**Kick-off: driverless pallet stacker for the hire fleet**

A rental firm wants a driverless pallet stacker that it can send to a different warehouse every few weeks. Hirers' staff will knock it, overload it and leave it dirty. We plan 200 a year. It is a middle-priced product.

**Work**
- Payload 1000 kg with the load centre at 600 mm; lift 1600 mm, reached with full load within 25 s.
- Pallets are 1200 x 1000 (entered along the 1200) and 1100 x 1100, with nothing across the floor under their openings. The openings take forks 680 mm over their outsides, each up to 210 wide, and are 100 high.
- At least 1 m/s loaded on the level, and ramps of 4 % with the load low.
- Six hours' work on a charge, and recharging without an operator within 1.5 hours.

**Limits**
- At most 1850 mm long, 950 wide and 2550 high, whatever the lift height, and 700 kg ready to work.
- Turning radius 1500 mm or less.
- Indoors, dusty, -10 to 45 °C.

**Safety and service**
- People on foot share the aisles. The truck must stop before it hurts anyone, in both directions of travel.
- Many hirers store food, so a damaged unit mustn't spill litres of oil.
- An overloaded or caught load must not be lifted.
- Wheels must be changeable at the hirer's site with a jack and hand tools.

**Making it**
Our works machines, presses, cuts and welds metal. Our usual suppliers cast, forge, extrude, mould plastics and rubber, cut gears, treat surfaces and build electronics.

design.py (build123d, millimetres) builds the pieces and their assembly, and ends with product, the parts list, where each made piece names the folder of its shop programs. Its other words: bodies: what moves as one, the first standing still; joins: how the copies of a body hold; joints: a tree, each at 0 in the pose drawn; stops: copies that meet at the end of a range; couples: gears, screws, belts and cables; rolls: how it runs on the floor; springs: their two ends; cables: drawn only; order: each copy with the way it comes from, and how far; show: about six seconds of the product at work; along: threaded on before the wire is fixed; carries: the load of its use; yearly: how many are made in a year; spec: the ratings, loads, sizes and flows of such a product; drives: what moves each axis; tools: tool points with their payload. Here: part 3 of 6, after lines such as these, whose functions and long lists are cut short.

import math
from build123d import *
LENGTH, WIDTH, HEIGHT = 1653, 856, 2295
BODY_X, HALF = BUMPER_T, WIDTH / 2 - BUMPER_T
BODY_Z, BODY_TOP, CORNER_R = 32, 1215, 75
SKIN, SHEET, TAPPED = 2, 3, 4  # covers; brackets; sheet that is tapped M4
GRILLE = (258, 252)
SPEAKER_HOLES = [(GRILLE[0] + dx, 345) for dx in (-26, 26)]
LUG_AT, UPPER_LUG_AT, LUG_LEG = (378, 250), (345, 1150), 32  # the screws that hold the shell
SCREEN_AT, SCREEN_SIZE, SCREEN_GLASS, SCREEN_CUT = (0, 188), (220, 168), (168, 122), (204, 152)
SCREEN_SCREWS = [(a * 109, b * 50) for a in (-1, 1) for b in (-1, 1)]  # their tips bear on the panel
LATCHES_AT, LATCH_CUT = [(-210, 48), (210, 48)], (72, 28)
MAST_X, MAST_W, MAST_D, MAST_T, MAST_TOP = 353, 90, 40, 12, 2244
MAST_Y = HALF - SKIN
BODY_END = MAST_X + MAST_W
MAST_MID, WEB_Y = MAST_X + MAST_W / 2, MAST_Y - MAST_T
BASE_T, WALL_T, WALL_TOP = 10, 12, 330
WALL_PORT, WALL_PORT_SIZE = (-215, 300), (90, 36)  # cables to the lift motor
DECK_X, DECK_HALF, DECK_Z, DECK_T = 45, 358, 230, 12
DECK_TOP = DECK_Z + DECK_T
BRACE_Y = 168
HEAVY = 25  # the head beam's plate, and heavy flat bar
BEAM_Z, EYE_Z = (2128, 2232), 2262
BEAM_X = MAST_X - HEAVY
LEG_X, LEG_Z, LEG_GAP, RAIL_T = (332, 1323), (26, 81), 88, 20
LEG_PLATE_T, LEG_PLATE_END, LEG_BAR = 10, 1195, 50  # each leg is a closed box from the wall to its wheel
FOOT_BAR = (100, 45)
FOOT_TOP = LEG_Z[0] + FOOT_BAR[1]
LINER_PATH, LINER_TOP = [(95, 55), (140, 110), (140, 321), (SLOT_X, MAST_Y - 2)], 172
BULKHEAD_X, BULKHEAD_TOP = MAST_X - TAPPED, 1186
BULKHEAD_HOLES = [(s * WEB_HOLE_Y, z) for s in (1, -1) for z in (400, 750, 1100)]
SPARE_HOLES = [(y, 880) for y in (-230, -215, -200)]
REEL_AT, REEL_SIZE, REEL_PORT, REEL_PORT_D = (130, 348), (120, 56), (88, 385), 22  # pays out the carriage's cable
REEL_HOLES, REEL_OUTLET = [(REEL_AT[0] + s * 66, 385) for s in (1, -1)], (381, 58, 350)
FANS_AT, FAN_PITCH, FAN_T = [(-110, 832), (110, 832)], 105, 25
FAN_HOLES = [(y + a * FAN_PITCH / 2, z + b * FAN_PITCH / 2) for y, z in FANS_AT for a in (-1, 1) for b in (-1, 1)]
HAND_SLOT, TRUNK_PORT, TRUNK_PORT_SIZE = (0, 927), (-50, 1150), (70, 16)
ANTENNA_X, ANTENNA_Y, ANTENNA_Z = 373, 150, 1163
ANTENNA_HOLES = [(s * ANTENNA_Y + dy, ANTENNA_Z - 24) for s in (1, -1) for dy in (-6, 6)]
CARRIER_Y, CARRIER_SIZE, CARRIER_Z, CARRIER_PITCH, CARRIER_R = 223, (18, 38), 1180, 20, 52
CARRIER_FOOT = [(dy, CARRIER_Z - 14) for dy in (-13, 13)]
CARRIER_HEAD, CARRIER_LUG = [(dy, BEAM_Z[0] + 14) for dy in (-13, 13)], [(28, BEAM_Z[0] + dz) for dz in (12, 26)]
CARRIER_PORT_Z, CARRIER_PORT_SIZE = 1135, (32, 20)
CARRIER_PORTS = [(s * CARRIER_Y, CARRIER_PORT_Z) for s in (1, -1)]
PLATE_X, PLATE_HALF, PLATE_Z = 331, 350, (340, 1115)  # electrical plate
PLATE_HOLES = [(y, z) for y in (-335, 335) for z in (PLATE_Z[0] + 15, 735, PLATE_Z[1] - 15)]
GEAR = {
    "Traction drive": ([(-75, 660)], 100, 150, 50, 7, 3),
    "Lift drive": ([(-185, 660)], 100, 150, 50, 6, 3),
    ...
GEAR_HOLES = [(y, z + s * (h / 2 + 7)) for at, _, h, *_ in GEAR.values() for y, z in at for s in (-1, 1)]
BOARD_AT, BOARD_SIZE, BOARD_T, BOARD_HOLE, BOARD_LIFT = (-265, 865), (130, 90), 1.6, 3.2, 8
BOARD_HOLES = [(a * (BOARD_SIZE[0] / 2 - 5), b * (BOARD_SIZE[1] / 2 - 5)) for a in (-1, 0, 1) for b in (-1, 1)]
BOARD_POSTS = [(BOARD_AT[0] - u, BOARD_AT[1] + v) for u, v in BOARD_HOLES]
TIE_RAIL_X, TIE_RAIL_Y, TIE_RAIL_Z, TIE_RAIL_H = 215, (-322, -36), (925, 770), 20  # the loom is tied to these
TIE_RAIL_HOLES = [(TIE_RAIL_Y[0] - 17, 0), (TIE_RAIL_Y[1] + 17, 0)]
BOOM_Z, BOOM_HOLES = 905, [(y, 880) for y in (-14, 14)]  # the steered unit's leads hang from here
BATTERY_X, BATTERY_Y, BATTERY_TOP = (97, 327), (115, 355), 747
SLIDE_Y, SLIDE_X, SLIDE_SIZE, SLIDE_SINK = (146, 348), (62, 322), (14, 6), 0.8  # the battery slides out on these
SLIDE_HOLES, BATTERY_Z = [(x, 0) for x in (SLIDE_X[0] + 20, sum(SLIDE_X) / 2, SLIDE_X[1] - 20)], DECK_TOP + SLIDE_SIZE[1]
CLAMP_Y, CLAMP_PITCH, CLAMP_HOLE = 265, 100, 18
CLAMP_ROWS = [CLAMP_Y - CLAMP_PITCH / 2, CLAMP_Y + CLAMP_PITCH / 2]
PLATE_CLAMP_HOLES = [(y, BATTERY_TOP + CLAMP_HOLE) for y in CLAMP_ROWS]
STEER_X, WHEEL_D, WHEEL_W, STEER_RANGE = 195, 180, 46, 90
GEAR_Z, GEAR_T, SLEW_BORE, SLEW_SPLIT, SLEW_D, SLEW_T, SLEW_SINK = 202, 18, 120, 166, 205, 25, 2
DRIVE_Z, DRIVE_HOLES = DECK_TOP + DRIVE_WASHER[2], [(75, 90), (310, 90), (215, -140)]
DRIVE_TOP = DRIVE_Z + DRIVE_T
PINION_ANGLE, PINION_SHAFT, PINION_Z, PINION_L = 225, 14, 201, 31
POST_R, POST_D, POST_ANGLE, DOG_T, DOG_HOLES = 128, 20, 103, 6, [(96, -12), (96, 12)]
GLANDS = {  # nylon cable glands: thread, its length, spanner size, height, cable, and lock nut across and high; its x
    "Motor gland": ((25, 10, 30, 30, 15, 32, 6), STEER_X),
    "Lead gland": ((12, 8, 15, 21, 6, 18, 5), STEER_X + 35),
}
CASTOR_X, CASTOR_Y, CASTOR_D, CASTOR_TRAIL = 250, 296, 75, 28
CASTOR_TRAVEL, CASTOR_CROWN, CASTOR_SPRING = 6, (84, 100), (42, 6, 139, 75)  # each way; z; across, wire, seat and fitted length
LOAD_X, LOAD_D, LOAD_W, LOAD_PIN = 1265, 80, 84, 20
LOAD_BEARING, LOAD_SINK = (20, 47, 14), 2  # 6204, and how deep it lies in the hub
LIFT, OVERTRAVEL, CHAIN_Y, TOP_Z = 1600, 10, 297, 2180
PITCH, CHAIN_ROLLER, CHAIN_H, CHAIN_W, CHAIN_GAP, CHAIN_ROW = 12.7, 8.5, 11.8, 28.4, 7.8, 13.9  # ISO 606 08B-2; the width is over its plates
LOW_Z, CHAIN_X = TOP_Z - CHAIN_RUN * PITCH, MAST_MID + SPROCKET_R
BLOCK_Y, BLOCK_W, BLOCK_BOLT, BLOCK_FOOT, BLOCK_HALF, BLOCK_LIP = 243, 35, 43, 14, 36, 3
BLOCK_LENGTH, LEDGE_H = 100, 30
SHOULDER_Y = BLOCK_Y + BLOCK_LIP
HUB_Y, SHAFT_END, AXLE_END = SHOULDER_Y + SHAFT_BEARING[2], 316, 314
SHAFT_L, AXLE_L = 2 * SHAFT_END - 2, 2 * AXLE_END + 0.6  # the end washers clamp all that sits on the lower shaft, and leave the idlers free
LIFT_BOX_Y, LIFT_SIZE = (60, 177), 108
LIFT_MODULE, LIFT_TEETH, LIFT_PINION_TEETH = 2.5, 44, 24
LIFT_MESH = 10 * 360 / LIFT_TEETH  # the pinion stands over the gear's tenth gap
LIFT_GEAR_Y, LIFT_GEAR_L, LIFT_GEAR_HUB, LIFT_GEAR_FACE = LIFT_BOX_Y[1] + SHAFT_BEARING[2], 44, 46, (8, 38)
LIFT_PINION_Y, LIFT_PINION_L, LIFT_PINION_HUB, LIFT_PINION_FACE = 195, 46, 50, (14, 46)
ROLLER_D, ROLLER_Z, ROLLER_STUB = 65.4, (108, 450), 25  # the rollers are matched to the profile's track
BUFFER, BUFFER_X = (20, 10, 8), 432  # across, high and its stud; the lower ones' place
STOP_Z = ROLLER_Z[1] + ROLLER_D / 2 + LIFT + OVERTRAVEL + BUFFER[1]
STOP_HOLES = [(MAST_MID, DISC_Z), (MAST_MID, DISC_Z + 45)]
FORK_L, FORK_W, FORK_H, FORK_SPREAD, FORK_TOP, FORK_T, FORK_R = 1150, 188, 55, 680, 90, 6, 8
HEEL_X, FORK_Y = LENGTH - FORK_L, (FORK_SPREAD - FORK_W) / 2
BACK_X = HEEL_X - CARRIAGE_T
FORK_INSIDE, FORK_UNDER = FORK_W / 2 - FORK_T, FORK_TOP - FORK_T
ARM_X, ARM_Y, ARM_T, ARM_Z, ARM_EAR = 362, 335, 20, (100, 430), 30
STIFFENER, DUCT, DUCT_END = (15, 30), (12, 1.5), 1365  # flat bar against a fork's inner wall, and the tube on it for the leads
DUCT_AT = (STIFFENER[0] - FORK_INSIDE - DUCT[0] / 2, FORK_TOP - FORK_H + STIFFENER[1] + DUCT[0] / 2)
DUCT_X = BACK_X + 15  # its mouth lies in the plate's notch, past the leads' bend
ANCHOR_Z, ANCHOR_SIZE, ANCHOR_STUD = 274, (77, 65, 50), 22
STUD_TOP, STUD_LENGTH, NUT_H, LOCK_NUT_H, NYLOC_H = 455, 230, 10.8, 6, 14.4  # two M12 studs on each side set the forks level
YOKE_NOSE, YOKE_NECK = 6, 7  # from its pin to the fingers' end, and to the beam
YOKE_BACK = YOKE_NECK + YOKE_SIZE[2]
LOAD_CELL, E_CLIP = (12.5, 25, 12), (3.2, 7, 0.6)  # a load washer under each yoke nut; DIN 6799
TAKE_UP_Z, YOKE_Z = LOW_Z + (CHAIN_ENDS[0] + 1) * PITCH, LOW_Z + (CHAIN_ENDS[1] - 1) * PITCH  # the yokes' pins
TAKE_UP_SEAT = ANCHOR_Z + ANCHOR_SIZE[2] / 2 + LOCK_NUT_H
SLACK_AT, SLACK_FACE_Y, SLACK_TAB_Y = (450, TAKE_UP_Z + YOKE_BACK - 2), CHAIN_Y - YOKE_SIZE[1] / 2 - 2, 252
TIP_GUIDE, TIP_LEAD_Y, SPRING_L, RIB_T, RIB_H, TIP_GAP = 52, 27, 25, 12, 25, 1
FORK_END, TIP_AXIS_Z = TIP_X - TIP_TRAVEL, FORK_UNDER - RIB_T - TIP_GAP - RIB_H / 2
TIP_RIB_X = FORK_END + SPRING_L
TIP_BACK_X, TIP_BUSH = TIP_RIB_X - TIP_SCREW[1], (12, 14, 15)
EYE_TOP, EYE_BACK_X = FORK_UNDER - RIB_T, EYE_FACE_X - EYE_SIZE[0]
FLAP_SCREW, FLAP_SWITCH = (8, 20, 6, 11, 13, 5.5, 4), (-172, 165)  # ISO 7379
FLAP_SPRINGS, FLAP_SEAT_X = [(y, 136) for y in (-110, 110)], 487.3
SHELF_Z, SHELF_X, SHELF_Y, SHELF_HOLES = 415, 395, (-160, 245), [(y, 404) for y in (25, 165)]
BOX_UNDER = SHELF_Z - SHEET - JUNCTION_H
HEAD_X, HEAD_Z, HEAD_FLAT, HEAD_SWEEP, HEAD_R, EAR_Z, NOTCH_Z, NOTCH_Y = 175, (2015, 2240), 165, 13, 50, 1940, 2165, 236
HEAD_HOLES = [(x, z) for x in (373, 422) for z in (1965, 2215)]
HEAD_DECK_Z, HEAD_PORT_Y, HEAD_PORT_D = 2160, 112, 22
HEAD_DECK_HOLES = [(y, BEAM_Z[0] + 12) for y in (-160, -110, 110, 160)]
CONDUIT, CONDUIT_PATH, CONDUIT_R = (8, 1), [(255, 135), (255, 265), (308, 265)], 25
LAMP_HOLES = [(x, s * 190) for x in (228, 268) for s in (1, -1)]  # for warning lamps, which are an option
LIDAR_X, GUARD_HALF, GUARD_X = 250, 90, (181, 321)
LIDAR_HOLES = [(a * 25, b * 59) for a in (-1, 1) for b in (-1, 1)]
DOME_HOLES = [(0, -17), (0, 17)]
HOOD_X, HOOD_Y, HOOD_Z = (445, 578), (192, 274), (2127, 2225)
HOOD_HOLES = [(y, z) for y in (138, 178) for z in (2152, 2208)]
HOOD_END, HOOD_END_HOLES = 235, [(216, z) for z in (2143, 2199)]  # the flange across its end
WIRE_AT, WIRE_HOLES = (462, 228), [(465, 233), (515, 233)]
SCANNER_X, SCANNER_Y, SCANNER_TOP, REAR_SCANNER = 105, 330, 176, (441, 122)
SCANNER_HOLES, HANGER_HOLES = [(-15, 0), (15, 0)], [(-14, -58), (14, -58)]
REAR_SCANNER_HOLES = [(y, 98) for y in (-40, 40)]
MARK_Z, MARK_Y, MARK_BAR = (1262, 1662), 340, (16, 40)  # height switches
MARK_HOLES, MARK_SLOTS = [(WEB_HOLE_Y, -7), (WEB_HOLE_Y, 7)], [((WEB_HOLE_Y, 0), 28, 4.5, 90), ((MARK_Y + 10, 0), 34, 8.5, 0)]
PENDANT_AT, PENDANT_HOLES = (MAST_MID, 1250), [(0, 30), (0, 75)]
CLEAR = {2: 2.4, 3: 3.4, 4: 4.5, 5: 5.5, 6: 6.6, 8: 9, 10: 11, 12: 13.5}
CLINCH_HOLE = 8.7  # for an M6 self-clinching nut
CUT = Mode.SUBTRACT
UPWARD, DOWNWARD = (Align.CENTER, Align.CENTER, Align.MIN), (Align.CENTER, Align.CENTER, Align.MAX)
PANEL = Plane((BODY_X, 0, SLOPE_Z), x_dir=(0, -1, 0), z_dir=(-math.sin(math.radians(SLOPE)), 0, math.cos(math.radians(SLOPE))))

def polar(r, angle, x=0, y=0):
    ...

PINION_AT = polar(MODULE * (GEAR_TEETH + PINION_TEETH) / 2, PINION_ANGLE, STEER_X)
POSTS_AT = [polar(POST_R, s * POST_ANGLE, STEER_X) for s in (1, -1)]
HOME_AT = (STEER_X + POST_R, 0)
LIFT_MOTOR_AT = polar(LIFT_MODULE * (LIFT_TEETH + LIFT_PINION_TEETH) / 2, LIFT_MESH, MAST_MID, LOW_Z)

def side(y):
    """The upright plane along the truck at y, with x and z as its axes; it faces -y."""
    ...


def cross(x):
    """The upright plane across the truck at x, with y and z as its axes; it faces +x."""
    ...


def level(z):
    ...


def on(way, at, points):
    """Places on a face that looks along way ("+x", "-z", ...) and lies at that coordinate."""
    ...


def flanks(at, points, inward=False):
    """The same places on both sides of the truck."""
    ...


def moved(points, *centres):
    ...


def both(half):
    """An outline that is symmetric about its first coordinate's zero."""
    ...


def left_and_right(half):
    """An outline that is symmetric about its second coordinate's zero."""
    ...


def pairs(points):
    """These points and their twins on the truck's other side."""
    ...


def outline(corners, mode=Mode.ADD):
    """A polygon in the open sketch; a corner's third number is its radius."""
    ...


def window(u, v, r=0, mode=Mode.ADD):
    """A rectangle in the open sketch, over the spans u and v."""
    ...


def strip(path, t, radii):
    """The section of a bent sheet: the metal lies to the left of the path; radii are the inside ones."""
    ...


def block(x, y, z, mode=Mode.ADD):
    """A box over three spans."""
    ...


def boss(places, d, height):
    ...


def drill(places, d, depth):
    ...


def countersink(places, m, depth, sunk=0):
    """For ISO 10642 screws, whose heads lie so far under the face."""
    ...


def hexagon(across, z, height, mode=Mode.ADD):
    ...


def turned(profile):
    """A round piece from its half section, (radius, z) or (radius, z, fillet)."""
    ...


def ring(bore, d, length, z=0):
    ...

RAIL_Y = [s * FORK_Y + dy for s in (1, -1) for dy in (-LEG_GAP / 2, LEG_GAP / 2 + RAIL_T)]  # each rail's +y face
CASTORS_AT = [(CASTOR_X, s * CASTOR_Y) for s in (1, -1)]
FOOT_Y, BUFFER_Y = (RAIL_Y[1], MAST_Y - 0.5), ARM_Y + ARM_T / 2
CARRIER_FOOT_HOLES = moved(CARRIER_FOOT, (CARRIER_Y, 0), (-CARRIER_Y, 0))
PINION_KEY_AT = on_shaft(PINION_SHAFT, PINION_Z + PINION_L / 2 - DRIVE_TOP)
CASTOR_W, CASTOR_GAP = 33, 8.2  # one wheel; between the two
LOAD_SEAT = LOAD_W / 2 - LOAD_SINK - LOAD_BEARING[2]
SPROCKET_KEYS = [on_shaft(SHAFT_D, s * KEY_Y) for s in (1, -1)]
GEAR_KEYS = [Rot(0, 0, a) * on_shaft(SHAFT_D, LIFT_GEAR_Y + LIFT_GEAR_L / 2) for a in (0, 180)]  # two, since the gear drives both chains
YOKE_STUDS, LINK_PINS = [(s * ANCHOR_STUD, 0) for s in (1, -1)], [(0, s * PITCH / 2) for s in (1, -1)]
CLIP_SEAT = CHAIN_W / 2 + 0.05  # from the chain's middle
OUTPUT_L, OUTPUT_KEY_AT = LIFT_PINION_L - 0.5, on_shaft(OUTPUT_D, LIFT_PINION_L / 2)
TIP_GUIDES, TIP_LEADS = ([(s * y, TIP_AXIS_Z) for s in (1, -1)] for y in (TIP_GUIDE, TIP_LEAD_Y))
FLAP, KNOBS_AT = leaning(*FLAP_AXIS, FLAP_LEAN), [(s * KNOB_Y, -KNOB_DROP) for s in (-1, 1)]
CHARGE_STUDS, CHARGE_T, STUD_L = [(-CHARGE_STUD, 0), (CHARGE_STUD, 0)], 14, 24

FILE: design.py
def make_charging_bar():
    with BuildPart() as bar:
        with BuildSketch():
            SlotOverall(156, 22)
        extrude(amount=3)
        boss(on("-z", 0, CHARGE_STUDS), 8, STUD_L)
        drill(on("+z", 3, CHARGE_STUDS), 12, 0.6)
    return bar.part


def make_speaker():
    x, z = GRILLE
    with BuildPart() as box:
        with BuildSketch(side(28 - MAST_Y)):
            window((x - 36, x + 36), (z - 36, SPEAKER_HOLES[0][1] + 10), 6)
        extrude(amount=28)
        with Locations(*on("-y", -MAST_Y, [GRILLE])):
            Cone(10, 28, 8, align=DOWNWARD, mode=CUT)
        drill(on("-y", -MAST_Y, SPEAKER_HOLES), 4, 10)
    return box.part


# ---------------------------------------------------------------- controls; z = 0 is the panel's face


def make_screen():
    with BuildPart() as screen:
        with BuildSketch():
            RectangleRounded(*SCREEN_SIZE, 6)
        extrude(amount=5)
        chamfer(screen.edges().group_by(Axis.Z)[-1], 1)
        Box(SCREEN_CUT[0] - 1, SCREEN_CUT[1] - 1, 32, align=DOWNWARD)
        with Locations((0, 0, 5)):
            Box(SCREEN_GLASS[0] + 3, SCREEN_GLASS[1] + 3, 4, align=DOWNWARD, mode=CUT)
    return screen.part


def make_screen_glass():
    with BuildPart() as glass:
        with Locations((0, 0, 2)):
            Box(*SCREEN_GLASS, 1.1, align=UPWARD)
    return glass.part


def make_screen_gasket():
    with BuildPart() as gasket:  # the glass is bonded to it
        with BuildSketch(level(1)):
            Rectangle(*SCREEN_GLASS)
            Rectangle(SCREEN_GLASS[0] - 10, SCREEN_GLASS[1] - 10, mode=CUT)
        extrude(amount=1)
    return gasket.part


def make_screen_clamp():
    with BuildPart() as clamp:
        with BuildSketch(level(-SKIN - 2)):
            Rectangle(SCREEN_SIZE[0] + 8, SCREEN_SIZE[1])
            Rectangle(SCREEN_CUT[0] - 1, SCREEN_CUT[1] - 1, mode=CUT)
        extrude(amount=-6)
        drill(on("+z", -SKIN - 2, SCREEN_SCREWS), 4, 6)
    return clamp.part


def make_latch():
    with BuildPart() as latch:
        with BuildSketch():
            RectangleRounded(78, 35, 2)
        extrude(amount=1.5)
        Box(LATCH_CUT[0] - 1, LATCH_CUT[1] - 1, 16, align=DOWNWARD)
        with BuildSketch(level(1.5)):  # finger recess round the trigger
            window((8, 34), (-11, 11), 4)
            window((8, 28), (-6, 6), mode=CUT)
        extrude(amount=-6, mode=CUT)
    return latch.part


def make_latch_pawl():
    w, h = LATCH_CUT[0] / 2 - 0.5, LATCH_CUT[1] / 2 - 0.5
    with BuildPart() as pawl:  # clamps the latch from behind; its tongue hooks under the ledge
        block((-w - 4, w + 4), (-h - 3, h + 3), (-12, -SKIN))
        block((-w, w), (-h, h), (-12, -SKIN), CUT)
        block((-10, 10), (-h - 11, -h - 3), (-8, -2 * SKIN))
    return pawl.part


def control(head, seat=0):
    """A 22 mm panel device: its head's half section over a threaded body with the contacts in it."""
    return turned([(0, -40), (9.5, -40), (9.5, -16), (11, -16), (11, seat), *head])


def make_push_button():
    return control([(12.5, 0), (12.5, 1), (11, 2), (9, 2), (9, 1.5), (8.6, 1.5), (8.6, 2.6), (0, 2.6)])


def make_key_switch():
    with BuildPart() as switch:
        add(control([(14.5, 0), (14.5, 8), (11, 12), (8, 12), (8, 18), (0, 18)]))
        with BuildSketch(Plane.YZ):  # the key
            outline([(-4, 18), (4, 18), (4, 24), (11, 26, 3), (11, 46, 8), (-11, 46, 8), (-11, 26, 3), (-4, 24)])
            with Locations((0, 39)):
                Circle(3, mode=CUT)
        extrude(amount=1.2, both=True)
    return switch.part

def make_selector():
    with BuildPart() as switch:
        add(control([(14.5, 0), (14.5, 10), (13, 12), (0, 12)]))
        with BuildSketch(level(12)):
            RectangleRounded(28, 8, 1)
        extrude(amount=15)
    return switch.part


def make_stop_button_body():
    return control([(15, SKIN), (15, 14), (0, 14)], SKIN)


def make_stop_button():
    return turned([(0, 14), (9, 14), (9, 20), (20, 20), (20, 36, 9), (0, 36)])


def make_stop_guard():
    return turned([(11.15, 0), (33, 0), (35, 35), (32, 35), (30.5, SKIN), (11.15, SKIN)])


def make_ring_nut():
    with BuildPart() as nut:
        hexagon(27, -SKIN - 5, 5)
        drill([Pos()], 22, 10)
    return nut.part


def make_pendant_holder():
    with BuildPart() as holder:  # z = 0 lies on the upright; y is up
        with BuildSketch():
            outline(both([(35, 0, 6), (35, 92), (41, 100), (41, 114)]))
        extrude(amount=28)
        with BuildSketch(level(5)):
            outline(both([(31.2, 8), (31.2, 92), (38.2, 101), (38.2, 114)]))
        extrude(amount=23, mode=CUT)
        for s in (1, -1):
            block((s * 28, s * 35), (8, 90), (26.2, 28))
        countersink(on("+z", 5, PENDANT_HOLES), 4, 5)
    return holder.part


KEYPAD_FACE = ((-24, 24), (14, 92))
KEYPAD_RIM = ((-27, 27), (11, 95), (23.1, 24.1))  # clamped inside the case


def make_pendant():
    with BuildPart() as pendant:
        with BuildSketch(level(5.1)):
            outline(both([(31, 8, 4), (31, 93, 8), (38, 102, 8), (38, 170, 16)]))
        extrude(amount=21)
        boss(on("+y", 170, [(-10, 14)]), 7, 7)
        block(*KEYPAD_RIM, mode=CUT)
        with BuildSketch(level(KEYPAD_RIM[2][1])):
            window(*KEYPAD_FACE, 4)
        extrude(amount=2, mode=CUT)
    return pendant.part


def make_pendant_keypad():
    with BuildPart() as pad:
        block(*KEYPAD_RIM)
        with BuildSketch(level(KEYPAD_RIM[2][1])):
            window(*KEYPAD_FACE, 4)
        extrude(amount=2.6)
        boss(on("+z", 26.7, [(15.5 * a, 25 + 18.5 * b) for a in (-1, 0, 1) for b in range(4)]), 11, 2)
    return pad.part


def make_pendant_display():
    with BuildPart() as display:
        block((-26, 26), (113, 155), (26.1, 26.7))
    return display.part


# ---------------------------------------------------------------- bulkhead and electrics

STANDOFF_HOLE = {3: 4.2, 4: 7.1}
PLATE_RAIL_HOLES = moved(TIE_RAIL_HOLES, *[(0, z) for z in TIE_RAIL_Z])
ANTENNA_PORTS, ANTENNA_PORT_D = [(s * ANTENNA_Y, 1122) for s in (1, -1)], 11


def make_bulkhead():
    with BuildPart() as sheet:
        with BuildSketch(cross(BULKHEAD_X)):
            window((0.5 - MAST_Y, MAST_Y - 0.5), (WALL_TOP + 1, BULKHEAD_TOP), 2)
            with Locations(*FANS_AT):
                Circle(56, mode=CUT)
            with Locations(HAND_SLOT):
                SlotOverall(58, 28, mode=CUT)
            with Locations(TRUNK_PORT):
                SlotOverall(*TRUNK_PORT_SIZE, mode=CUT)
            with Locations(*CARRIER_PORTS):
                SlotOverall(*CARRIER_PORT_SIZE, mode=CUT)
        extrude(amount=TAPPED)
        drill(on("+x", MAST_X, BULKHEAD_HOLES), CLEAR[5], TAPPED)
        drill(on("+x", MAST_X, pairs([UPPER_LUG_AT])), CLINCH_HOLE, TAPPED)
        drill(on("+x", MAST_X, FAN_HOLES + CARRIER_FOOT_HOLES + ANTENNA_HOLES + REEL_HOLES + SPARE_HOLES), 4, TAPPED)
        drill(on("+x", MAST_X, [REEL_PORT]), REEL_PORT_D, TAPPED)
        drill(on("+x", MAST_X, PLATE_HOLES), STANDOFF_HOLE[4], TAPPED)
        drill(on("+x", MAST_X, ANTENNA_PORTS), ANTENNA_PORT_D, TAPPED)
    return sheet.part


def make_electrical_plate():
    face = PLATE_X + TAPPED
    with BuildPart() as plate:
        with BuildSketch(cross(PLATE_X)):
            window((-PLATE_HALF, PLATE_HALF), PLATE_Z, 5)
            with Locations(*[(y, z + 18) for y, z in FANS_AT]):
                RectangleRounded(132, 170, 10, mode=CUT)
            window((20, 300), (PLATE_Z[0] + 25, 720), 20, CUT)
        extrude(amount=TAPPED)
        drill(on("+x", face, PLATE_HOLES), CLEAR[4], TAPPED)
        drill(on("+x", face, GEAR_HOLES + PLATE_RAIL_HOLES + BOOM_HOLES), 4, TAPPED)
        drill(on("+x", face, BOARD_POSTS), STANDOFF_HOLE[3], TAPPED)
        drill(on("+x", face, PLATE_CLAMP_HOLES), CLINCH_HOLE, TAPPED)
    return plate.part


def make_tie_rail():
    (y0, y1), x, foot = TIE_RAIL_Y, TIE_RAIL_X, 26
    with BuildPart() as rail:
        with BuildSketch():
            strip([(PLATE_X, y0 - foot), (PLATE_X, y0 + SHEET), (x + SHEET, y0 + SHEET), (x + SHEET, y1 - SHEET), (PLATE_X, y1 - SHEET), (PLATE_X, y1 + foot)], SHEET, SHEET)
        extrude(amount=TIE_RAIL_H / 2, both=True)
        drill(on("-x", x, [(y, 0) for y in range(y0 + 23, y1 - 20, 16)]), 5.5, SHEET)  # for cable ties
        drill(on("+x", PLATE_X, TIE_RAIL_HOLES), CLEAR[4], SHEET)
    return rail.part


def make_cable_boom():
    with BuildPart() as boom:
        with BuildSketch(side(0)):
            strip([(PLATE_X, BOOM_Z - 36), (PLATE_X, BOOM_Z), (STEER_X - 25, BOOM_Z)], SHEET, SHEET)
        extrude(amount=25, both=True)
        drill(on("+x", PLATE_X, BOOM_HOLES), CLEAR[4], SHEET)
        for size, x in GLANDS.values():
            drill(on("+z", BOOM_Z, [(x, 0)]), size[0] + 0.2, SHEET)
    return boom.part


def make_gland(name):
    m, thread, across, height, cable, _, _ = GLANDS[name][0]
    with BuildPart() as gland:  # z = 0 lies on the sheet
        add(turned([(0, -thread), (m / 2, -thread), (m / 2, 0), (across / 2, 0), (across / 2, height, 0.25 * across), (0, height)]))
        hexagon(across, 0, 0.24 * height)
        hexagon(across, 0.36 * height, 0.36 * height)
        drill([Pos(0, 0, height)], cable, height + thread)
    return gland.part


def make_gland_nut(name):
    m, *_, across, height = GLANDS[name][0]
    return make_nut(m, across, height)


def make_cable_reel():
    (y, z), (d, depth), (nozzle_x, nozzle_y, top) = REEL_AT, REEL_SIZE, REEL_OUTLET
    with BuildPart() as reel:  # a closed case round the sprung drum; the cable's fixed end unwinds in it as a flat spiral
        with BuildSketch(cross(MAST_X)):
            window((REEL_HOLES[1][0] - 8, REEL_HOLES[0][0] + 8), (z - 12, REEL_PORT[1] + 14), 5)
        extrude(amount=SHEET)
        boss(on("+x", MAST_X, [REEL_AT]), d, depth)
        block((nozzle_x - 10, nozzle_x + 10), (nozzle_y - 8, y), (z - 12, top))  # the cable leaves between rollers
        boss(on("-x", MAST_X, [REEL_PORT]), REEL_PORT_D - 2, 10)  # sockets
        drill(on("+x", MAST_X + SHEET, REEL_HOLES), CLEAR[4], SHEET)
    return reel.part


SOCKET_H, SOCKET_PITCH = 8, 22  # height; from row to row


def socket_places(name):
    _, w, h, _, count, row = GEAR[name]
    return [((k % row - (row - 1) / 2) * w / row, 14 - h / 2 + k // row * SOCKET_PITCH) for k in range(count)]


def make_gear_case(name):
    """A flanged case with rows of coded sockets, each of which takes only its own plug; z = 0 lies on the electrical plate."""
    _, w, h, d, count, row = GEAR[name]
    taken = math.ceil(count / row) * SOCKET_PITCH
    with BuildPart() as case:
        with BuildSketch():
            RectangleRounded(w, h + 24, 3)
        extrude(amount=2)
        Box(w, h, d, align=UPWARD)
        with Locations(*on("+z", d, socket_places(name))):
            Box(min(w / row - 4, 20), 16, SOCKET_H, align=UPWARD)
        if h >= 120:
            with Locations((0, taken / 2, d)), GridLocations(12, 0, w // 12 - 1, 1):
                Box(6, h - taken - 12, 12, mode=CUT)  # cooling fins
        drill(on("+z", 2, [(0, s * (h / 2 + 7)) for s in (1, -1)]), CLEAR[4], 2)
    return case.part


def make_board():
    with BuildPart() as board:  # fuses the 24 V branches and switches the fans
        with BuildSketch():
            Rectangle(*BOARD_SIZE)
            with Locations(*BOARD_HOLES):
                Circle(BOARD_HOLE / 2, mode=CUT)
        extrude(amount=BOARD_T)
    return board.part


def make_standoff(m, length):
    return ring(m, STANDOFF_HOLE[m], length)  # self-clinching


def make_grommet(length, width, wall):
    """Lines a hole or slot in a wall whose face is z = 0."""
    lip = 1.5
    with BuildPart() as grommet:
        for grow, z0, z1, mode in ((4, -wall - lip, -wall, Mode.ADD), (0, -wall, 0, Mode.ADD), (4, 0, lip, Mode.ADD), (-2 * lip, -wall - lip, lip, CUT)):
            with BuildSketch(level(z0)):
                SlotOverall(length + grow, width + grow)
            extrude(amount=z1 - z0, mode=mode)
    return grommet.part


def make_fan():
    with BuildPart() as frame:
        with BuildSketch():
            RectangleRounded(120, 120, 6)
            Circle(57.5, mode=CUT)
        extrude(amount=FAN_T)
        boss([Pos(0, 0, FAN_T - 3)], 54, 3)
        with Locations((0, 0, FAN_T - 1.5)), PolarLocations(42, 4, 45):
            Box(34, 5, 3)
        drill(on("+z", FAN_T, [(a * FAN_PITCH / 2, b * FAN_PITCH / 2) for a in (1, -1) for b in (1, -1)]), CLEAR[4], FAN_T)
    return frame.part


def make_fan_rotor():
    with BuildPart() as rotor:
        boss([Pos(0, 0, 2)], 56, FAN_T - 5)
        with Locations((0, 0, 11.5)), PolarLocations(40, 5, 90):
            Box(28, 27, 1.2, rotation=(35, 0, 0))
    return rotor.part


BATTERY_PLACES = on("-x", BATTERY_X[0], [(y, DECK_TOP + CLAMP_HOLE) for y in CLAMP_ROWS]) + on("+z", BATTERY_TOP, [(PLATE_X - CLAMP_HOLE, y) for y in CLAMP_ROWS])
BATTERY_PLUG = (281, 660)


def make_battery():
    (x, z), front, middle = BATTERY_PLUG, BATTERY_X[0], sum(BATTERY_Y) / 2
    with BuildPart() as battery:
        with BuildSketch(level(BATTERY_Z)):
            window(BATTERY_X, BATTERY_Y, 8)
        extrude(amount=BATTERY_TOP - BATTERY_Z)
        block((x - 38, x + 38), (BATTERY_Y[0] - 14, BATTERY_Y[0]), (z - 16, z + 16))  # power, charge and data sockets
        block((front - 24, front), (middle - 35, middle + 35), (z - 16, z + 16))  # a hand charger plugs in here, even when the battery is flat
        with BuildSketch(cross(front)):
            window((middle - 60, middle + 60), (BATTERY_Z + 45, BATTERY_Z + 80), 10)  # a grip so low that it slides and doesn't tip
        extrude(amount=25, mode=CUT)
        drill(BATTERY_PLACES, 6, 12)
    return battery.part


def make_battery_clamp():
    rows = [-CLAMP_PITCH / 2, CLAMP_PITCH / 2]
    with BuildPart() as clamp:  # its corner is the origin
        with BuildSketch(side(0)):
            strip([(-30, 0), (0, 0), (0, 30)], SHEET, SHEET)
        extrude(amount=CLAMP_PITCH / 2 + 15, both=True)
        drill(on("-z", 0, [(-CLAMP_HOLE, y) for y in rows]) + on("+x", 0, [(y, CLAMP_HOLE) for y in rows]), CLEAR[6], SHEET)
    return clamp.part


def make_antenna_bracket():
    with BuildPart() as bracket:
        with BuildSketch(side(0)):
            strip([(ANTENNA_X + 10, ANTENNA_Z), (MAST_X, ANTENNA_Z), (MAST_X, ANTENNA_Z - 32)], SKIN, SKIN)
        extrude(amount=13, both=True)
        drill(on("+z", ANTENNA_Z, [(ANTENNA_X, 0)]), CLEAR[6], SKIN)
        drill(on("-x", MAST_X, [(y - ANTENNA_Y, z) for y, z in ANTENNA_HOLES[:2]]), CLEAR[4], SKIN)
    return bracket.part


def make_antenna():
    with BuildPart() as antenna:
        add(turned([(0, -10), (3, -10), (3, 0), (6, 0), (6, 30), (3, 42), (0, 42)]))
        with BuildSketch(side(0)):
            outline([(-5, 30), (5, 30), (11, 50, 10), (11, 150, 9), (-11, 150, 9), (-11, 50, 10)])
        extrude(amount=2.8, both=True)
    return antenna.part


def carrier(top, bend):
    """A nylon cable carrier that rises from the bulkhead to top; with bend it curls over the top shaft."""
    depth, width = CARRIER_SIZE
    centre = MAST_X + depth / 2 + CARRIER_R
    with BuildPart() as links:
        for wall, half, mode in ((0, width / 2, Mode.ADD), (2.5, width / 2 - 3, CUT)):
            with BuildSketch(side(0)):
                window((MAST_X + wall, MAST_X + depth - wall), (CARRIER_Z, top))
                if bend:
                    window((MAST_X + 2 * CARRIER_R + wall, MAST_X + 2 * CARRIER_R + depth - wall), (top - 34, top))
                    with BuildLine():
                        for r in (CARRIER_R + depth / 2 - wall, CARRIER_R - depth / 2 + wall):
                            CenterArc((centre, top), r, 0, 180)
                        for s in (1, -1):
                            Line((centre + s * (CARRIER_R + depth / 2 - wall), top), (centre + s * (CARRIER_R - depth / 2 + wall), top))
                    make_face()
            extrude(amount=half, both=True, mode=mode)
        joints = [Pos(MAST_X + depth / 2, 0, z) for z in range(CARRIER_Z + CARRIER_PITCH, top, CARRIER_PITCH)]
        joints += [Pos(centre, 0, top) * Rot(0, -a, 0) * Pos(CARRIER_R, 0, 0) for a in range(0, 180, 22) if bend]
        with Locations(*joints), Locations((-depth / 2, 0, 0), (depth / 2, 0, 0)):
            Box(3, width, 2.5, mode=CUT)
        block((MAST_X, MAST_X + 2.5), (-width / 2, width / 2), (CARRIER_Z - 22, CARRIER_Z))
        if bend:
            block((MAST_X, MAST_X + 2.5), (width / 2, width / 2 + 16), (BEAM_Z[0] + 5, BEAM_Z[0] + 33))
        else:
            for s in (1, -1):
                block((MAST_X, MAST_X + 2.5), (s * 8, s * width / 2), (top, BEAM_Z[0] + 22))
        drill(on("-x", MAST_X, CARRIER_FOOT + (CARRIER_LUG if bend else CARRIER_HEAD)), CLEAR[4], 2.5)
    return links.part


CARRIER_TOPS = (2085, 2164)  # straight, curled


def make_straight_carrier():
    return carrier(CARRIER_TOPS[0], False)


def make_curled_carrier():
    return carrier(CARRIER_TOPS[1], True)


# ---------------------------------------------------------------- head and sensors


def head_x(y):
    """The head cover's front at y."""
    return HEAD_X + max(abs(y) - HEAD_FLAT, 0) * math.tan(math.radians(HEAD_SWEEP))


def make_head_cover():
    z0, z1 = HEAD_Z
    half = [(BODY_END, HALF), (head_x(HALF), HALF), (HEAD_X, HEAD_FLAT)]
    with BuildPart() as cover:
        with BuildSketch(level(EAR_Z)):
            strip([*half, *[(x, -y) for x, y in reversed(half)]], SKIN, [HEAD_R - SKIN, SKIN, SKIN, HEAD_R - SKIN])
        extrude(amount=z1 - EAR_Z)
        with BuildSketch(side(0)):
            outline([(0, EAR_Z), (324, EAR_Z), (313, z0, 48), (0, z0)])
        extrude(amount=WIDTH, both=True, mode=CUT)
        block((0, MAST_X), (-NOTCH_Y + 20, NOTCH_Y - 20), (NOTCH_Z, z1), CUT)
        for s in (1, -1):
            along = Vector(*polar(1, s * (90 - HEAD_SWEEP)))
            with BuildSketch(Plane((head_x(NOTCH_Y), s * NOTCH_Y, 0), x_dir=along, z_dir=along.cross(Vector(0, 0, 1)))):
                outline([(-30, NOTCH_Z), (52, NOTCH_Z, 60), (76, z1), (-30, z1)])
            extrude(amount=10, both=True, mode=CUT)
        drill(flanks(HALF, HEAD_HOLES), CLEAR[4], SKIN)
    return cover.part


def make_head_deck():
    edge, tab, gap = BEAM_X - 14, 230, SKIN + 1
    half = [(HEAD_X + gap, HEAD_FLAT), (head_x(MAST_Y) + gap, MAST_Y - 1, HEAD_R - 2), (edge, MAST_Y - 1, 2)]
    with BuildPart() as deck:
        with BuildSketch(level(HEAD_DECK_Z)):
            outline(left_and_right(half))
        extrude(amount=-TAPPED)
        with BuildSketch(side(0)):
            strip([(BEAM_X, BEAM_Z[0] + 2), (BEAM_X, HEAD_DECK_Z), (edge, HEAD_DECK_Z)], TAPPED, TAPPED)
        extrude(amount=tab, both=True)
        drill(on("+z", HEAD_DECK_Z, [(LIDAR_X, s * HEAD_PORT_Y) for s in (1, -1)]), HEAD_PORT_D, TAPPED)
        drill(on("+z", HEAD_DECK_Z, moved(LIDAR_HOLES, (LIDAR_X, 0)) + LAMP_HOLES), 4, TAPPED)
        drill(on("+x", BEAM_X, HEAD_DECK_HOLES), CLEAR[5], TAPPED)
    return deck.part


def make_head_conduit():
    d, wall = CONDUIT
    with BuildPart() as tube:  # for a warning lamp's lead; turned over for the other side
        with BuildLine() as path:
            FilletPolyline(*CONDUIT_PATH, radius=CONDUIT_R)
        with BuildSketch(Plane(path.line @ 0, z_dir=path.line % 0)) as section:
            Circle(d / 2)
            Circle(d / 2 - wall, mode=CUT)
        sweep(section.sketch, path.line)
    return tube.part


def make_lidar_guard():
    w, top, mid = GUARD_HALF, HEAD_Z[1], sum(GUARD_X) / 2
    with BuildPart() as guard:
        with BuildSketch(cross(GUARD_X[0])):
            strip([(w, HEAD_DECK_Z), (w, top), (-w, top), (-w, HEAD_DECK_Z)], SHEET, 12)
        extrude(amount=GUARD_X[1] - GUARD_X[0])
        with BuildSketch(level(top)), Locations((LIDAR_X, 0)):
            RectangleRounded(114, 134, 15)
        extrude(amount=-SHEET, mode=CUT)
        with BuildSketch(side(0)):
            window((mid - 52, mid + 52), (HEAD_DECK_Z + 12, top - 28), 14)
        extrude(amount=w, both=True, mode=CUT)
    return guard.part


def make_dome_box():
    w, top = GUARD_HALF - 2, HEAD_DECK_Z - TAPPED
    with BuildPart() as box:
        with BuildSketch(cross(GUARD_X[0] + 4)):
            strip([(-w, top), (-w, HEAD_Z[0]), (w, HEAD_Z[0]), (w, top)], SHEET, SHEET)
        extrude(amount=GUARD_X[1] - GUARD_X[0] - 6)
        drill(on("-z", HEAD_Z[0], moved(DOME_HOLES, (LIDAR_X, 0))), CLEAR[4], SHEET)
        drill(on("-z", HEAD_Z[0], [(LIDAR_X, 0)]), 16, SHEET)
    return box.part


def lidar_tier(z0, z1):
    with BuildPart() as tier:
        with BuildSketch(level(z0)):
            RectangleRounded(100, 104, 22)
        extrude(amount=z1 - z0)
    return tier.part


def make_lidar_foot():
    with BuildPart() as foot:  # z = 0 stands on the head deck
        add(lidar_tier(0, 14))
        with BuildSketch():
            RectangleRounded(64, 129, 6)
        extrude(amount=4)
        drill(on("+z", 4, LIDAR_HOLES), CLEAR[4], 4)
    return foot.part


def make_lidar_band():
    return lidar_tier(14, 28)


def make_lidar():
    with BuildPart() as body:
        add(lidar_tier(28, 72))
        chamfer(body.edges().group_by(Axis.Z)[-1], 8)
    return body.part


def make_lidar_window():
    return turned([(0, 72), (35, 72), (31, 124), (0, 124)])


def make_lidar_cap():
    with BuildPart() as cap:
        for z, width in ((124, 68), (127, 76), (130, 76), (HEIGHT - HEAD_DECK_Z, 62)):
            with BuildSketch(level(z)):
                RectangleRounded(width, width, width / 2 - 16)
        loft(ruled=True)
    return cap.part


def make_dome_stalk():
    with BuildPart() as stalk:  # a locked ball joint; z = 0 hangs under the dome box
        add(turned([(0, 0), (24, 0), (24, -24, 2), (12, -24), (15, -34, 12), (12, -45), (19, -45, 2), (19, -70), (0, -70)]))
        drill(on("+z", 0, DOME_HOLES), 4, 10)
    return stalk.part


def make_dome_lidar():
    return turned([(0, -70), (45, -70, 1), (45, -86), (0, -86)])


def make_dome_window():
    return turned([(0, -86), (45, -86), (45, -121, 28), (0, -121)])


def make_encoder_hood():
    (x0, x1), (y0, y1), (z0, z1) = HOOD_X, HOOD_Y, HOOD_Z
    with BuildPart() as hood:
        with BuildSketch(cross(x0)):
            strip([(y1, z1 - 50), (y1, z1), (y0, z1), (y0, z0)], SHEET, SHEET)  # the far flange clears the brake's punch
        extrude(amount=x1 - x0 - 2 * SHEET)
        with BuildSketch(level(z0)):
            strip([(x1 - 12, y0), (x1, y0), (x1, HOOD_END)], SHEET, SHEET)
        extrude(amount=z1 - z0 - 12)
        with BuildSketch(side(188)):
            strip([(MAST_X + 12, z1), (MAST_X, z1), (MAST_X, 2142)], SHEET, SHEET)
        extrude(amount=60)
        with BuildSketch(level(z1)):
            outline([(MAST_X + 12, 128), (390, 128), (x0 - 9, y0 + 9), (x0, y0 + 9), (x0, y1 - 9), (x0 - 12, y1 - 9), (x0 - 12, 240), (MAST_X + 12, 240)])
        extrude(amount=-SHEET)
        drill(on("-x", MAST_X, HOOD_HOLES), CLEAR[5], SHEET)
        drill(on("+z", z1, WIRE_HOLES), CLEAR[4], SHEET)
        drill(on("+x", x1, HOOD_END_HOLES), CLEAR[4], SHEET)
    return hood.part


def make_draw_wire_encoder():
    top = HOOD_Z[1] - SHEET
    with BuildPart() as encoder:
        with BuildSketch(side(HOOD_Y[1] - 10)):
            window((HOOD_X[0] + 2, HOOD_X[0] + 88), (HOOD_Z[0] + 6, top), 6)
        extrude(amount=HOOD_Y[1] - HOOD_Y[0] - 20)
        for d, z, height in ((14, 2095, 40), (24, 2117, 18), (50, 2120, 2), (60, 2100, 2)):  # wire outlet, wiper and stop disc
            boss(on("+z", z, [WIRE_AT]), d, height)
        drill(on("+z", top, WIRE_HOLES), 4, 10)
    return encoder.part


def make_scanner():
    with BuildPart() as body:  # hangs head down from z = 0
        with BuildSketch():
            RectangleRounded(60, 60, 6)
        extrude(amount=-46)
        drill(on("+z", 0, SCANNER_HOLES), 4, 8)
    return body.part


def make_scanner_window():
    return turned([(0, -46), (23, -46), (19, -86, 2), (0, -86)])


def make_scanner_hanger():
    rise = DECK_Z - SCANNER_TOP
    with BuildPart() as hanger:  # z = 0 lies on the scanner
        with BuildSketch(cross(0)):
            strip([(-70, rise - TAPPED), (-37, rise - TAPPED), (-37, 0), (24, 0)], TAPPED, TAPPED)
        extrude(amount=25, both=True)
        drill(on("+z", TAPPED, SCANNER_HOLES), CLEAR[4], TAPPED)
        drill(on("+z", rise, HANGER_HOLES), 4, TAPPED)
    return hanger.part


def make_rear_scanner_bracket():
    x, top = REAR_SCANNER[0], REAR_SCANNER[1] + SHEET
    with BuildPart() as bracket:
        with BuildSketch(side(0)):
            strip([(x + 25, top), (MAST_X, top), (MAST_X, top - 38)], SHEET, SHEET)
        extrude(amount=50, both=True)
        drill(on("+z", top, moved(SCANNER_HOLES, (x, 0))), CLEAR[4], SHEET)
        drill(on("-x", MAST_X, REAR_SCANNER_HOLES), CLEAR[5], SHEET)
    return bracket.part


MARK_X = MAST_X - MARK_BAR[0]


def make_switch_block():
    with BuildPart() as bar:  # its slots set the switch's height and reach
        block((MARK_X, MAST_X), (MARK_Y - 14, MAST_Y), (-MARK_BAR[1] / 2, MARK_BAR[1] / 2))
        with BuildSketch(cross(MARK_X)):
            for at, length, width, angle in MARK_SLOTS:
                with Locations(at):
                    SlotOverall(length, width, rotation=angle)
        extrude(amount=MARK_BAR[0], mode=CUT)
    return bar.part


# ---------------------------------------------------------------- fasteners


def make_screw(standard):
    """A socket screw by its name, such as ISO4762 M8x20."""
    kind, size = standard.split()
    m, length = (int(v) for v in size[1:].split("x"))
    r, tip = m / 2, [(0, -length), (0.4 * m, -length), (m / 2, 0.1 * m - length)]
    cap = {2: 3.8, 3: 5.5, 4: 7, 5: 8.5, 6: 10, 8: 13, 10: 16, 12: 18}[m] / 2
    head, key, depth = {
        "ISO4762": ([(r, 0), (cap, 0), (cap, 0.9 * m), (cap - 0.1 * m, m), (0, m)], {2: 1.5, 3: 2.5, 4: 3, 5: 4, 6: 5, 8: 6, 10: 8, 12: 10}, 0.55 * m),
        "ISO7380": ([(r, 0), (cap + 0.28, 0), (cap + 0.28, 0.08 * m), (0.75 * m, 0.35 * m), (0.42 * m, 0.55 * m), (0, 0.55 * m)], {3: 2, 4: 2.5, 5: 3, 6: 4}, 0.35 * m),
        "ISO10642": ([(r, -0.62 * m), (1.12 * m, 0), (0, 0)], {4: 2.5, 5: 3, 6: 4, 8: 5, 10: 6}, 0.4 * m),
        "ISO4026": ([(r, 0), (0, 0)], {8: 4}, 0.5 * m),
    }[kind]
    with BuildPart() as screw:
        add(turned(tip + head))
        hexagon(key[m], head[-1][1] - depth, depth, CUT)
    return screw.part


def make_nut(m, across, height):
    with BuildPart() as nut:
        hexagon(across, 0, height)
        drill([Pos(0, 0, height)], m, height)
    return nut.part


def make_nyloc_nut():
    with BuildPart() as nut:  # M12
        hexagon(18, 0, NUT_H)
        add(turned([(0, NUT_H), (8.4, NUT_H), (8.4, NYLOC_H, 1.2), (0, NYLOC_H)]))
        drill([Pos(0, 0, NYLOC_H)], 12, NYLOC_H)
    return nut.part


def make_clinch_nut():
    return turned([(3, -0.9), (CLINCH_HOLE / 2, -0.9), (CLINCH_HOLE / 2, 0), (5.5, 0), (5.5, 4), (3, 4)])  # M6


def make_washer(bore, d, t):
    return ring(bore, d, t)


# ---------------------------------------------------------------- where each copy stands

SIDES = (1, -1)  # copy 1 is on the pendant's side, +y
HERE, STEER = [Pos()], Pos(STEER_X, 0, 0)
TURNED_OVER = {1: Pos(), -1: Rot(180, 0, 0)}
TURNED_ROUND = {1: Pos(), -1: Rot(0, 0, 180)}


def axle(x, y, z, way=None):
    """A place whose z runs across the truck, outward unless way is given."""
    return Plane((x, y, z), x_dir=(1, 0, 0), z_dir=(0, way or math.copysign(1, y), 0)).location


def shaft_ends_at(y, z):
    return [axle(MAST_MID, s * y, z) for s in SIDES]


def on_panel(*points):
    return [PANEL.location * Pos(*p) for p in points]


def each_side(y, x=0, z=0):
    return [Pos(x, s * y, z) for s in SIDES]


def in_forks(points):
    """Places in both forks; their first coordinate counts outward from a fork's middle."""
    return [(s * (FORK_Y + y), z) for s in SIDES for y, z in points]


DRIVE_AXLE = [axle(STEER_X, 0, WHEEL_D / 2, 1)]
REDUCER = [Pos(*PINION_AT, DRIVE_TOP)]
CASTOR_AXLES = [axle(x - CASTOR_TRAIL, y, CASTOR_D / 2, 1) for x, y in CASTORS_AT]
LOAD_AXLES = [axle(LOAD_X, s * FORK_Y, LOAD_D / 2, 1) for s in SIDES]
LOAD_SEATS = [a * Pos(0, 0, z) for a in LOAD_AXLES for z in (LOAD_SEAT, -LOAD_SEAT - LOAD_BEARING[2])]
LOWER_SHAFT = axle(MAST_MID, 0, LOW_Z, 1)
LIFT_OUTPUT = axle(LIFT_MOTOR_AT[0], LIFT_PINION_Y, LIFT_MOTOR_AT[1]) * Rot(0, 0, 180 / LIFT_PINION_TEETH - LIFT_MESH)  # a tooth points at the gear
ROLLERS = [axle(MAST_MID, s * (ARM_Y + ARM_T), z) for s in SIDES for z in ROLLER_Z]
STUDS = [(CHAIN_X + k * ANCHOR_STUD, s * CHAIN_Y) for s in SIDES for k in (1, -1)]
YOKES = each_side(CHAIN_Y, CHAIN_X, YOKE_Z) + [p * TURNED_OVER[-1] for p in each_side(CHAIN_Y, CHAIN_X, TAKE_UP_Z)]
LINKS = [axle(*(yoke * Pos(0, 0, PITCH / 2)).position, -s) for yoke, s in zip(YOKES, 2 * SIDES)]  # their clips lie outboard
SCANNERS = [*[Pos(SCANNER_X, s * SCANNER_Y, SCANNER_TOP) * TURNED_ROUND[s] for s in SIDES], Pos(REAR_SCANNER[0], 0, REAR_SCANNER[1])]
LIDAR, DOME = [Pos(LIDAR_X, 0, HEAD_DECK_Z)], [Pos(LIDAR_X, 0, HEAD_Z[0])]
PENDANT, FANS = on("+y", MAST_Y, [PENDANT_AT]), on("-x", BULKHEAD_X, FANS_AT)
MARKS = [(MARK_Y, z) for z in MARK_Z]
FORKS = [(s * FORK_Y, 0) for s in SIDES]
TIP_SWITCHES, TIP_SCREWS = in_forks([(0, TIP_AXIS_Z)]), moved(TIP_GUIDES, *FORKS)
TIP_CARRIERS = [Pos(x, y, 0) for y, _ in FORKS for x in (FORK_END, TIP_BACK_X + HEAVY)]
SWITCH_SIZE, LARGE_SWITCH = (8, 50), (12, 70)  # thread and length of the sensor barrels
MARK_FACE_X, FLAP_FACE_X, TIP_FACE_X, HOME_FACE_Z = ARM_X - 2, HEEL_X, EYE_BACK_X - 1, GEAR_Z + 2
STOP_FACE_Y = WEB_Y - HEAVY

GROMMETS = {  # the hole's length and width, the wall, and the places
    "Wall grommet": (*WALL_PORT_SIZE, WALL_T, on("+x", MAST_X, [WALL_PORT])),
    "Carrier grommet": (*CARRIER_PORT_SIZE, TAPPED, on("+x", MAST_X, CARRIER_PORTS)),
    "Antenna grommet": (ANTENNA_PORT_D, ANTENNA_PORT_D, TAPPED, on("+x", MAST_X, ANTENNA_PORTS)),
    "Head grommet": (HEAD_PORT_D, HEAD_PORT_D, TAPPED, each_side(HEAD_PORT_Y, LIDAR_X, HEAD_DECK_Z)),
}

AT = {
    **dict.fromkeys(["Base plate", "Tower wall", "Deck", "Battery tray", "Pendant upright", "Plain upright", "Head beam"], HERE),
    "Deck brace": [Pos(0, BRACE_Y + BASE_T, 0), Pos(0, -BRACE_Y, 0)],
    "Slot liner": [Pos(0, 0, (LINER_TOP + BODY_Z + BASE_T) / 2) * TURNED_OVER[s] for s in SIDES],
    "Leg rail": [Pos(0, y, 0) for y in RAIL_Y],
    "Leg plate": [Pos(0, s * FORK_Y, z) for s in SIDES for z in (LEG_Z[0], LEG_Z[1] - LEG_PLATE_T)],
    "Leg block": each_side(FORK_Y, MAST_X + FOOT_BAR[0] - LEG_BAR / 2, sum(LEG_Z) / 2),
    "Leg nose": each_side(FORK_Y),
    "Foot block": [Pos(0, 0, FOOT_TOP - FOOT_BAR[1] / 2) * TURNED_OVER[s] for s in SIDES],
    "Block ledge": [Pos(MAST_X + BLOCK_FOOT / 2, s * (BLOCK_Y + BLOCK_W / 2), z + k * (BLOCK_LENGTH + LEDGE_H) / 2) for z, k in ((LOW_Z, 1), (TOP_Z, -1)) for s in SIDES],
    "Chain keeper": [Pos(0, s * CHAIN_Y + HEAVY / 2, 0) for s in SIDES],
    "Mast cap": [Pos(0, s * (MAST_Y - MAST_T / 2), MAST_TOP + SHEET / 2) * TURNED_OVER[s] for s in SIDES],
    "Top stop": [Pos(MAST_MID, s * (WEB_Y - HEAVY / 2), 0) * TURNED_ROUND[s] for s in SIDES],
    "Stop disc": flanks(STOP_FACE_Y, STOP_HOLES[:1], inward=True),
    "Bottom buffer": each_side(BUFFER_Y, BUFFER_X, FOOT_TOP),
    "Top buffer": on("-z", STOP_Z, [(MAST_MID, s * (WEB_Y - HEAVY / 2)) for s in SIDES]),
    "Battery slide": [Pos(0, y, 0) for y in SLIDE_Y],
    "Drive plate": HERE,
    "Drive plate washer": on("+z", DECK_TOP, DRIVE_HOLES),
    **dict.fromkeys(["Wheel gearbox", "Traction motor", "Traction brake", "Traction encoder"], [STEER]),
    **dict.fromkeys(["Drive wheel", "Drive tyre"], DRIVE_AXLE),
    "Ring gear": [STEER * Pos(0, 0, GEAR_Z)],
    "Steering dog": [STEER * Pos(0, 0, GEAR_Z - DOG_T)],
    **dict.fromkeys(["Slewing bearing inner ring", "Slewing bearing outer ring"], [STEER * Pos(0, 0, GEAR_Z + GEAR_T)]),
    "Steering post": [Pos(*p, DECK_Z) for p in POSTS_AT],
    **dict.fromkeys(["Steering reducer", "Steering motor", "Steering encoder", "Steering output"], REDUCER),
    "Pinion": [Pos(*PINION_AT, PINION_Z)],
    "Pinion key": [REDUCER[0] * PINION_KEY_AT],
    "Pinion washer": on("-z", PINION_Z, [PINION_AT]),
    "Steering home switch": on("-z", HOME_FACE_Z, [HOME_AT]),
    "Home switch nut": [Pos(*HOME_AT, DRIVE_TOP)],
    **dict.fromkeys(["Castor housing", "Castor plunger", "Castor fork"], [Pos(*p) for p in CASTORS_AT]),
    "Castor spring": on("+z", CASTOR_SPRING[2], CASTORS_AT),
    "Castor wheels": CASTOR_AXLES,
    "Castor tyre": [a * Pos(0, 0, s * (CASTOR_GAP + CASTOR_W) / 2) for a in CASTOR_AXLES for s in SIDES],
    **dict.fromkeys(["Load wheel", "Load tyre", "Load wheel pin", "Wheel sleeve"], LOAD_AXLES),
    **dict.fromkeys(["Wheel bearing inner ring", "Wheel bearing outer ring"], LOAD_SEATS),
    "Wheel cap": [axle(LOAD_X, s * FORK_Y + k * (LOAD_W / 2 - LOAD_SINK), LOAD_D / 2, k) for s in SIDES for k in SIDES],
    **dict.fromkeys(["Lower shaft", "Long shaft spacer"], [LOWER_SHAFT]),
    "Sprocket key": [LOWER_SHAFT * p for p in SPROCKET_KEYS],
    "Gear key": [LOWER_SHAFT * p for p in GEAR_KEYS],
    "Lift gear": [LOWER_SHAFT * Pos(0, 0, LIFT_GEAR_Y)],
    **dict.fromkeys(["Lift output", "Lift pinion"], [LIFT_OUTPUT]),
    "Output key": [LIFT_OUTPUT * OUTPUT_KEY_AT],
    "Bearing block": shaft_ends_at(BLOCK_Y, LOW_Z),
    **dict.fromkeys(["Shaft bearing inner ring", "Shaft bearing outer ring"], [*shaft_ends_at(SHOULDER_Y, LOW_Z), axle(MAST_MID, LIFT_BOX_Y[1], LOW_Z)]),
    "Sprocket": shaft_ends_at(CHAIN_Y, LOW_Z),
    "Top shaft": [axle(MAST_MID, 0, TOP_Z, 1)],
    "Axle block": shaft_ends_at(BLOCK_Y, TOP_Z),
    **dict.fromkeys(["Idler sprocket", "Idler race"], shaft_ends_at(CHAIN_Y, TOP_Z)),
    "Shaft washer": shaft_ends_at(SHAFT_END, LOW_Z) + shaft_ends_at(AXLE_L / 2, TOP_Z) + [LIFT_OUTPUT * Pos(0, 0, LIFT_PINION_L)],
    "Lift chain": each_side(CHAIN_Y, MAST_MID, LOW_Z),
    **dict.fromkeys(["Gearbox block", "Gear cover", "Lift gearbox", "Lift motor", "Lift brake", "Lift encoder"], HERE),
    **dict.fromkeys(["Carriage plate", "Hinge fixed leaf", "Depth camera", "Camera bracket", "Carriage shelf", "Junction box"], HERE),
    "Roller arm": [Pos(0, ARM_Y + ARM_T, 0), Pos(0, -ARM_Y, 0)],
    **dict.fromkeys(["Mast roller stud", "Mast roller", "Mast roller cover"], ROLLERS),
    "Anchor block": each_side(CHAIN_Y, CHAIN_X, ANCHOR_Z),
    "Chain yoke": YOKES,
    **dict.fromkeys(["Connecting link", "Connecting link middle plate", "Connecting link cover plate"], LINKS),
    "Link clip": [axle(*(link * Pos(*pin, -CLIP_SEAT)).position) for link in LINKS for pin in LINK_PINS],
    "Slack switch tab": each_side(SLACK_TAB_Y),
    "Slack chain switch": flanks(SLACK_FACE_Y, [SLACK_AT]),
    "Slack switch nut": flanks(SLACK_TAB_Y - FORK_T / 2, [SLACK_AT], inward=True),
    "Anchor stud": on("+z", STUD_TOP, STUDS),
    "Chain load cell": on("+z", YOKE_Z - YOKE_NECK, STUDS),
    "Yoke nut": on("+z", YOKE_Z - YOKE_NECK + LOAD_CELL[2], STUDS),
    "Yoke lock nut": on("-z", YOKE_Z - YOKE_BACK, STUDS),  # only run up to touch, on thread lock, so the load cells aren't preloaded
    "Take-up spring": on("+z", TAKE_UP_SEAT, STUDS),
    "Anchor nut": on("-z", ANCHOR_Z - ANCHOR_SIZE[2] / 2, STUDS),
    "Anchor lock nut": on("+z", ANCHOR_Z + ANCHOR_SIZE[2] / 2, STUDS),
    **dict.fromkeys(["Fork", "Tip stiffener", "Tip cheek left", "Tip cheek right", "Tip rib", "Tip photo sensor"], each_side(FORK_Y)),
    "Fork stiffener": each_side(FORK_Y - FORK_INSIDE + STIFFENER[0] / 2),
    "Outer fork stiffener": [Pos((BACK_X + FORK_END) / 2, s * FORK_Y, 0) * TURNED_ROUND[s] for s in SIDES],
    "Fork duct": on("+x", DUCT_X, in_forks([DUCT_AT])),
    "Tip carrier": TIP_CARRIERS,
    "Tip bush": [carrier * on("+x", 0, TIP_GUIDES)[0] for carrier in TIP_CARRIERS],
    "Tip guide screw, thread lock": on("-x", TIP_BACK_X, TIP_SCREWS),
    "Tip spring": on("+x", FORK_END, TIP_SCREWS),
    "Tip switch": on("+x", TIP_FACE_X, TIP_SWITCHES),
    "Tip switch nut": on("+x", TIP_RIB_X + RIB_T, TIP_SWITCHES),
    **dict.fromkeys(["Heel plate", "Hinge moving leaf"], [FLAP.location]),
    "Heel knob": [FLAP.location * p for p in on("+z", SKIN, KNOBS_AT)],
    "Heel stop screw, thread lock": [FLAP.location * p for p in on("-z", -FLAP_SCREW[1], KNOBS_AT)],
    "Heel spring": on("+x", FLAP_SEAT_X, FLAP_SPRINGS),
    "Trunk gland": on("-z", BOX_UNDER, [REEL_OUTLET[:2]]),
    "Wire end": on("+z", SHELF_Z, [WIRE_AT]),
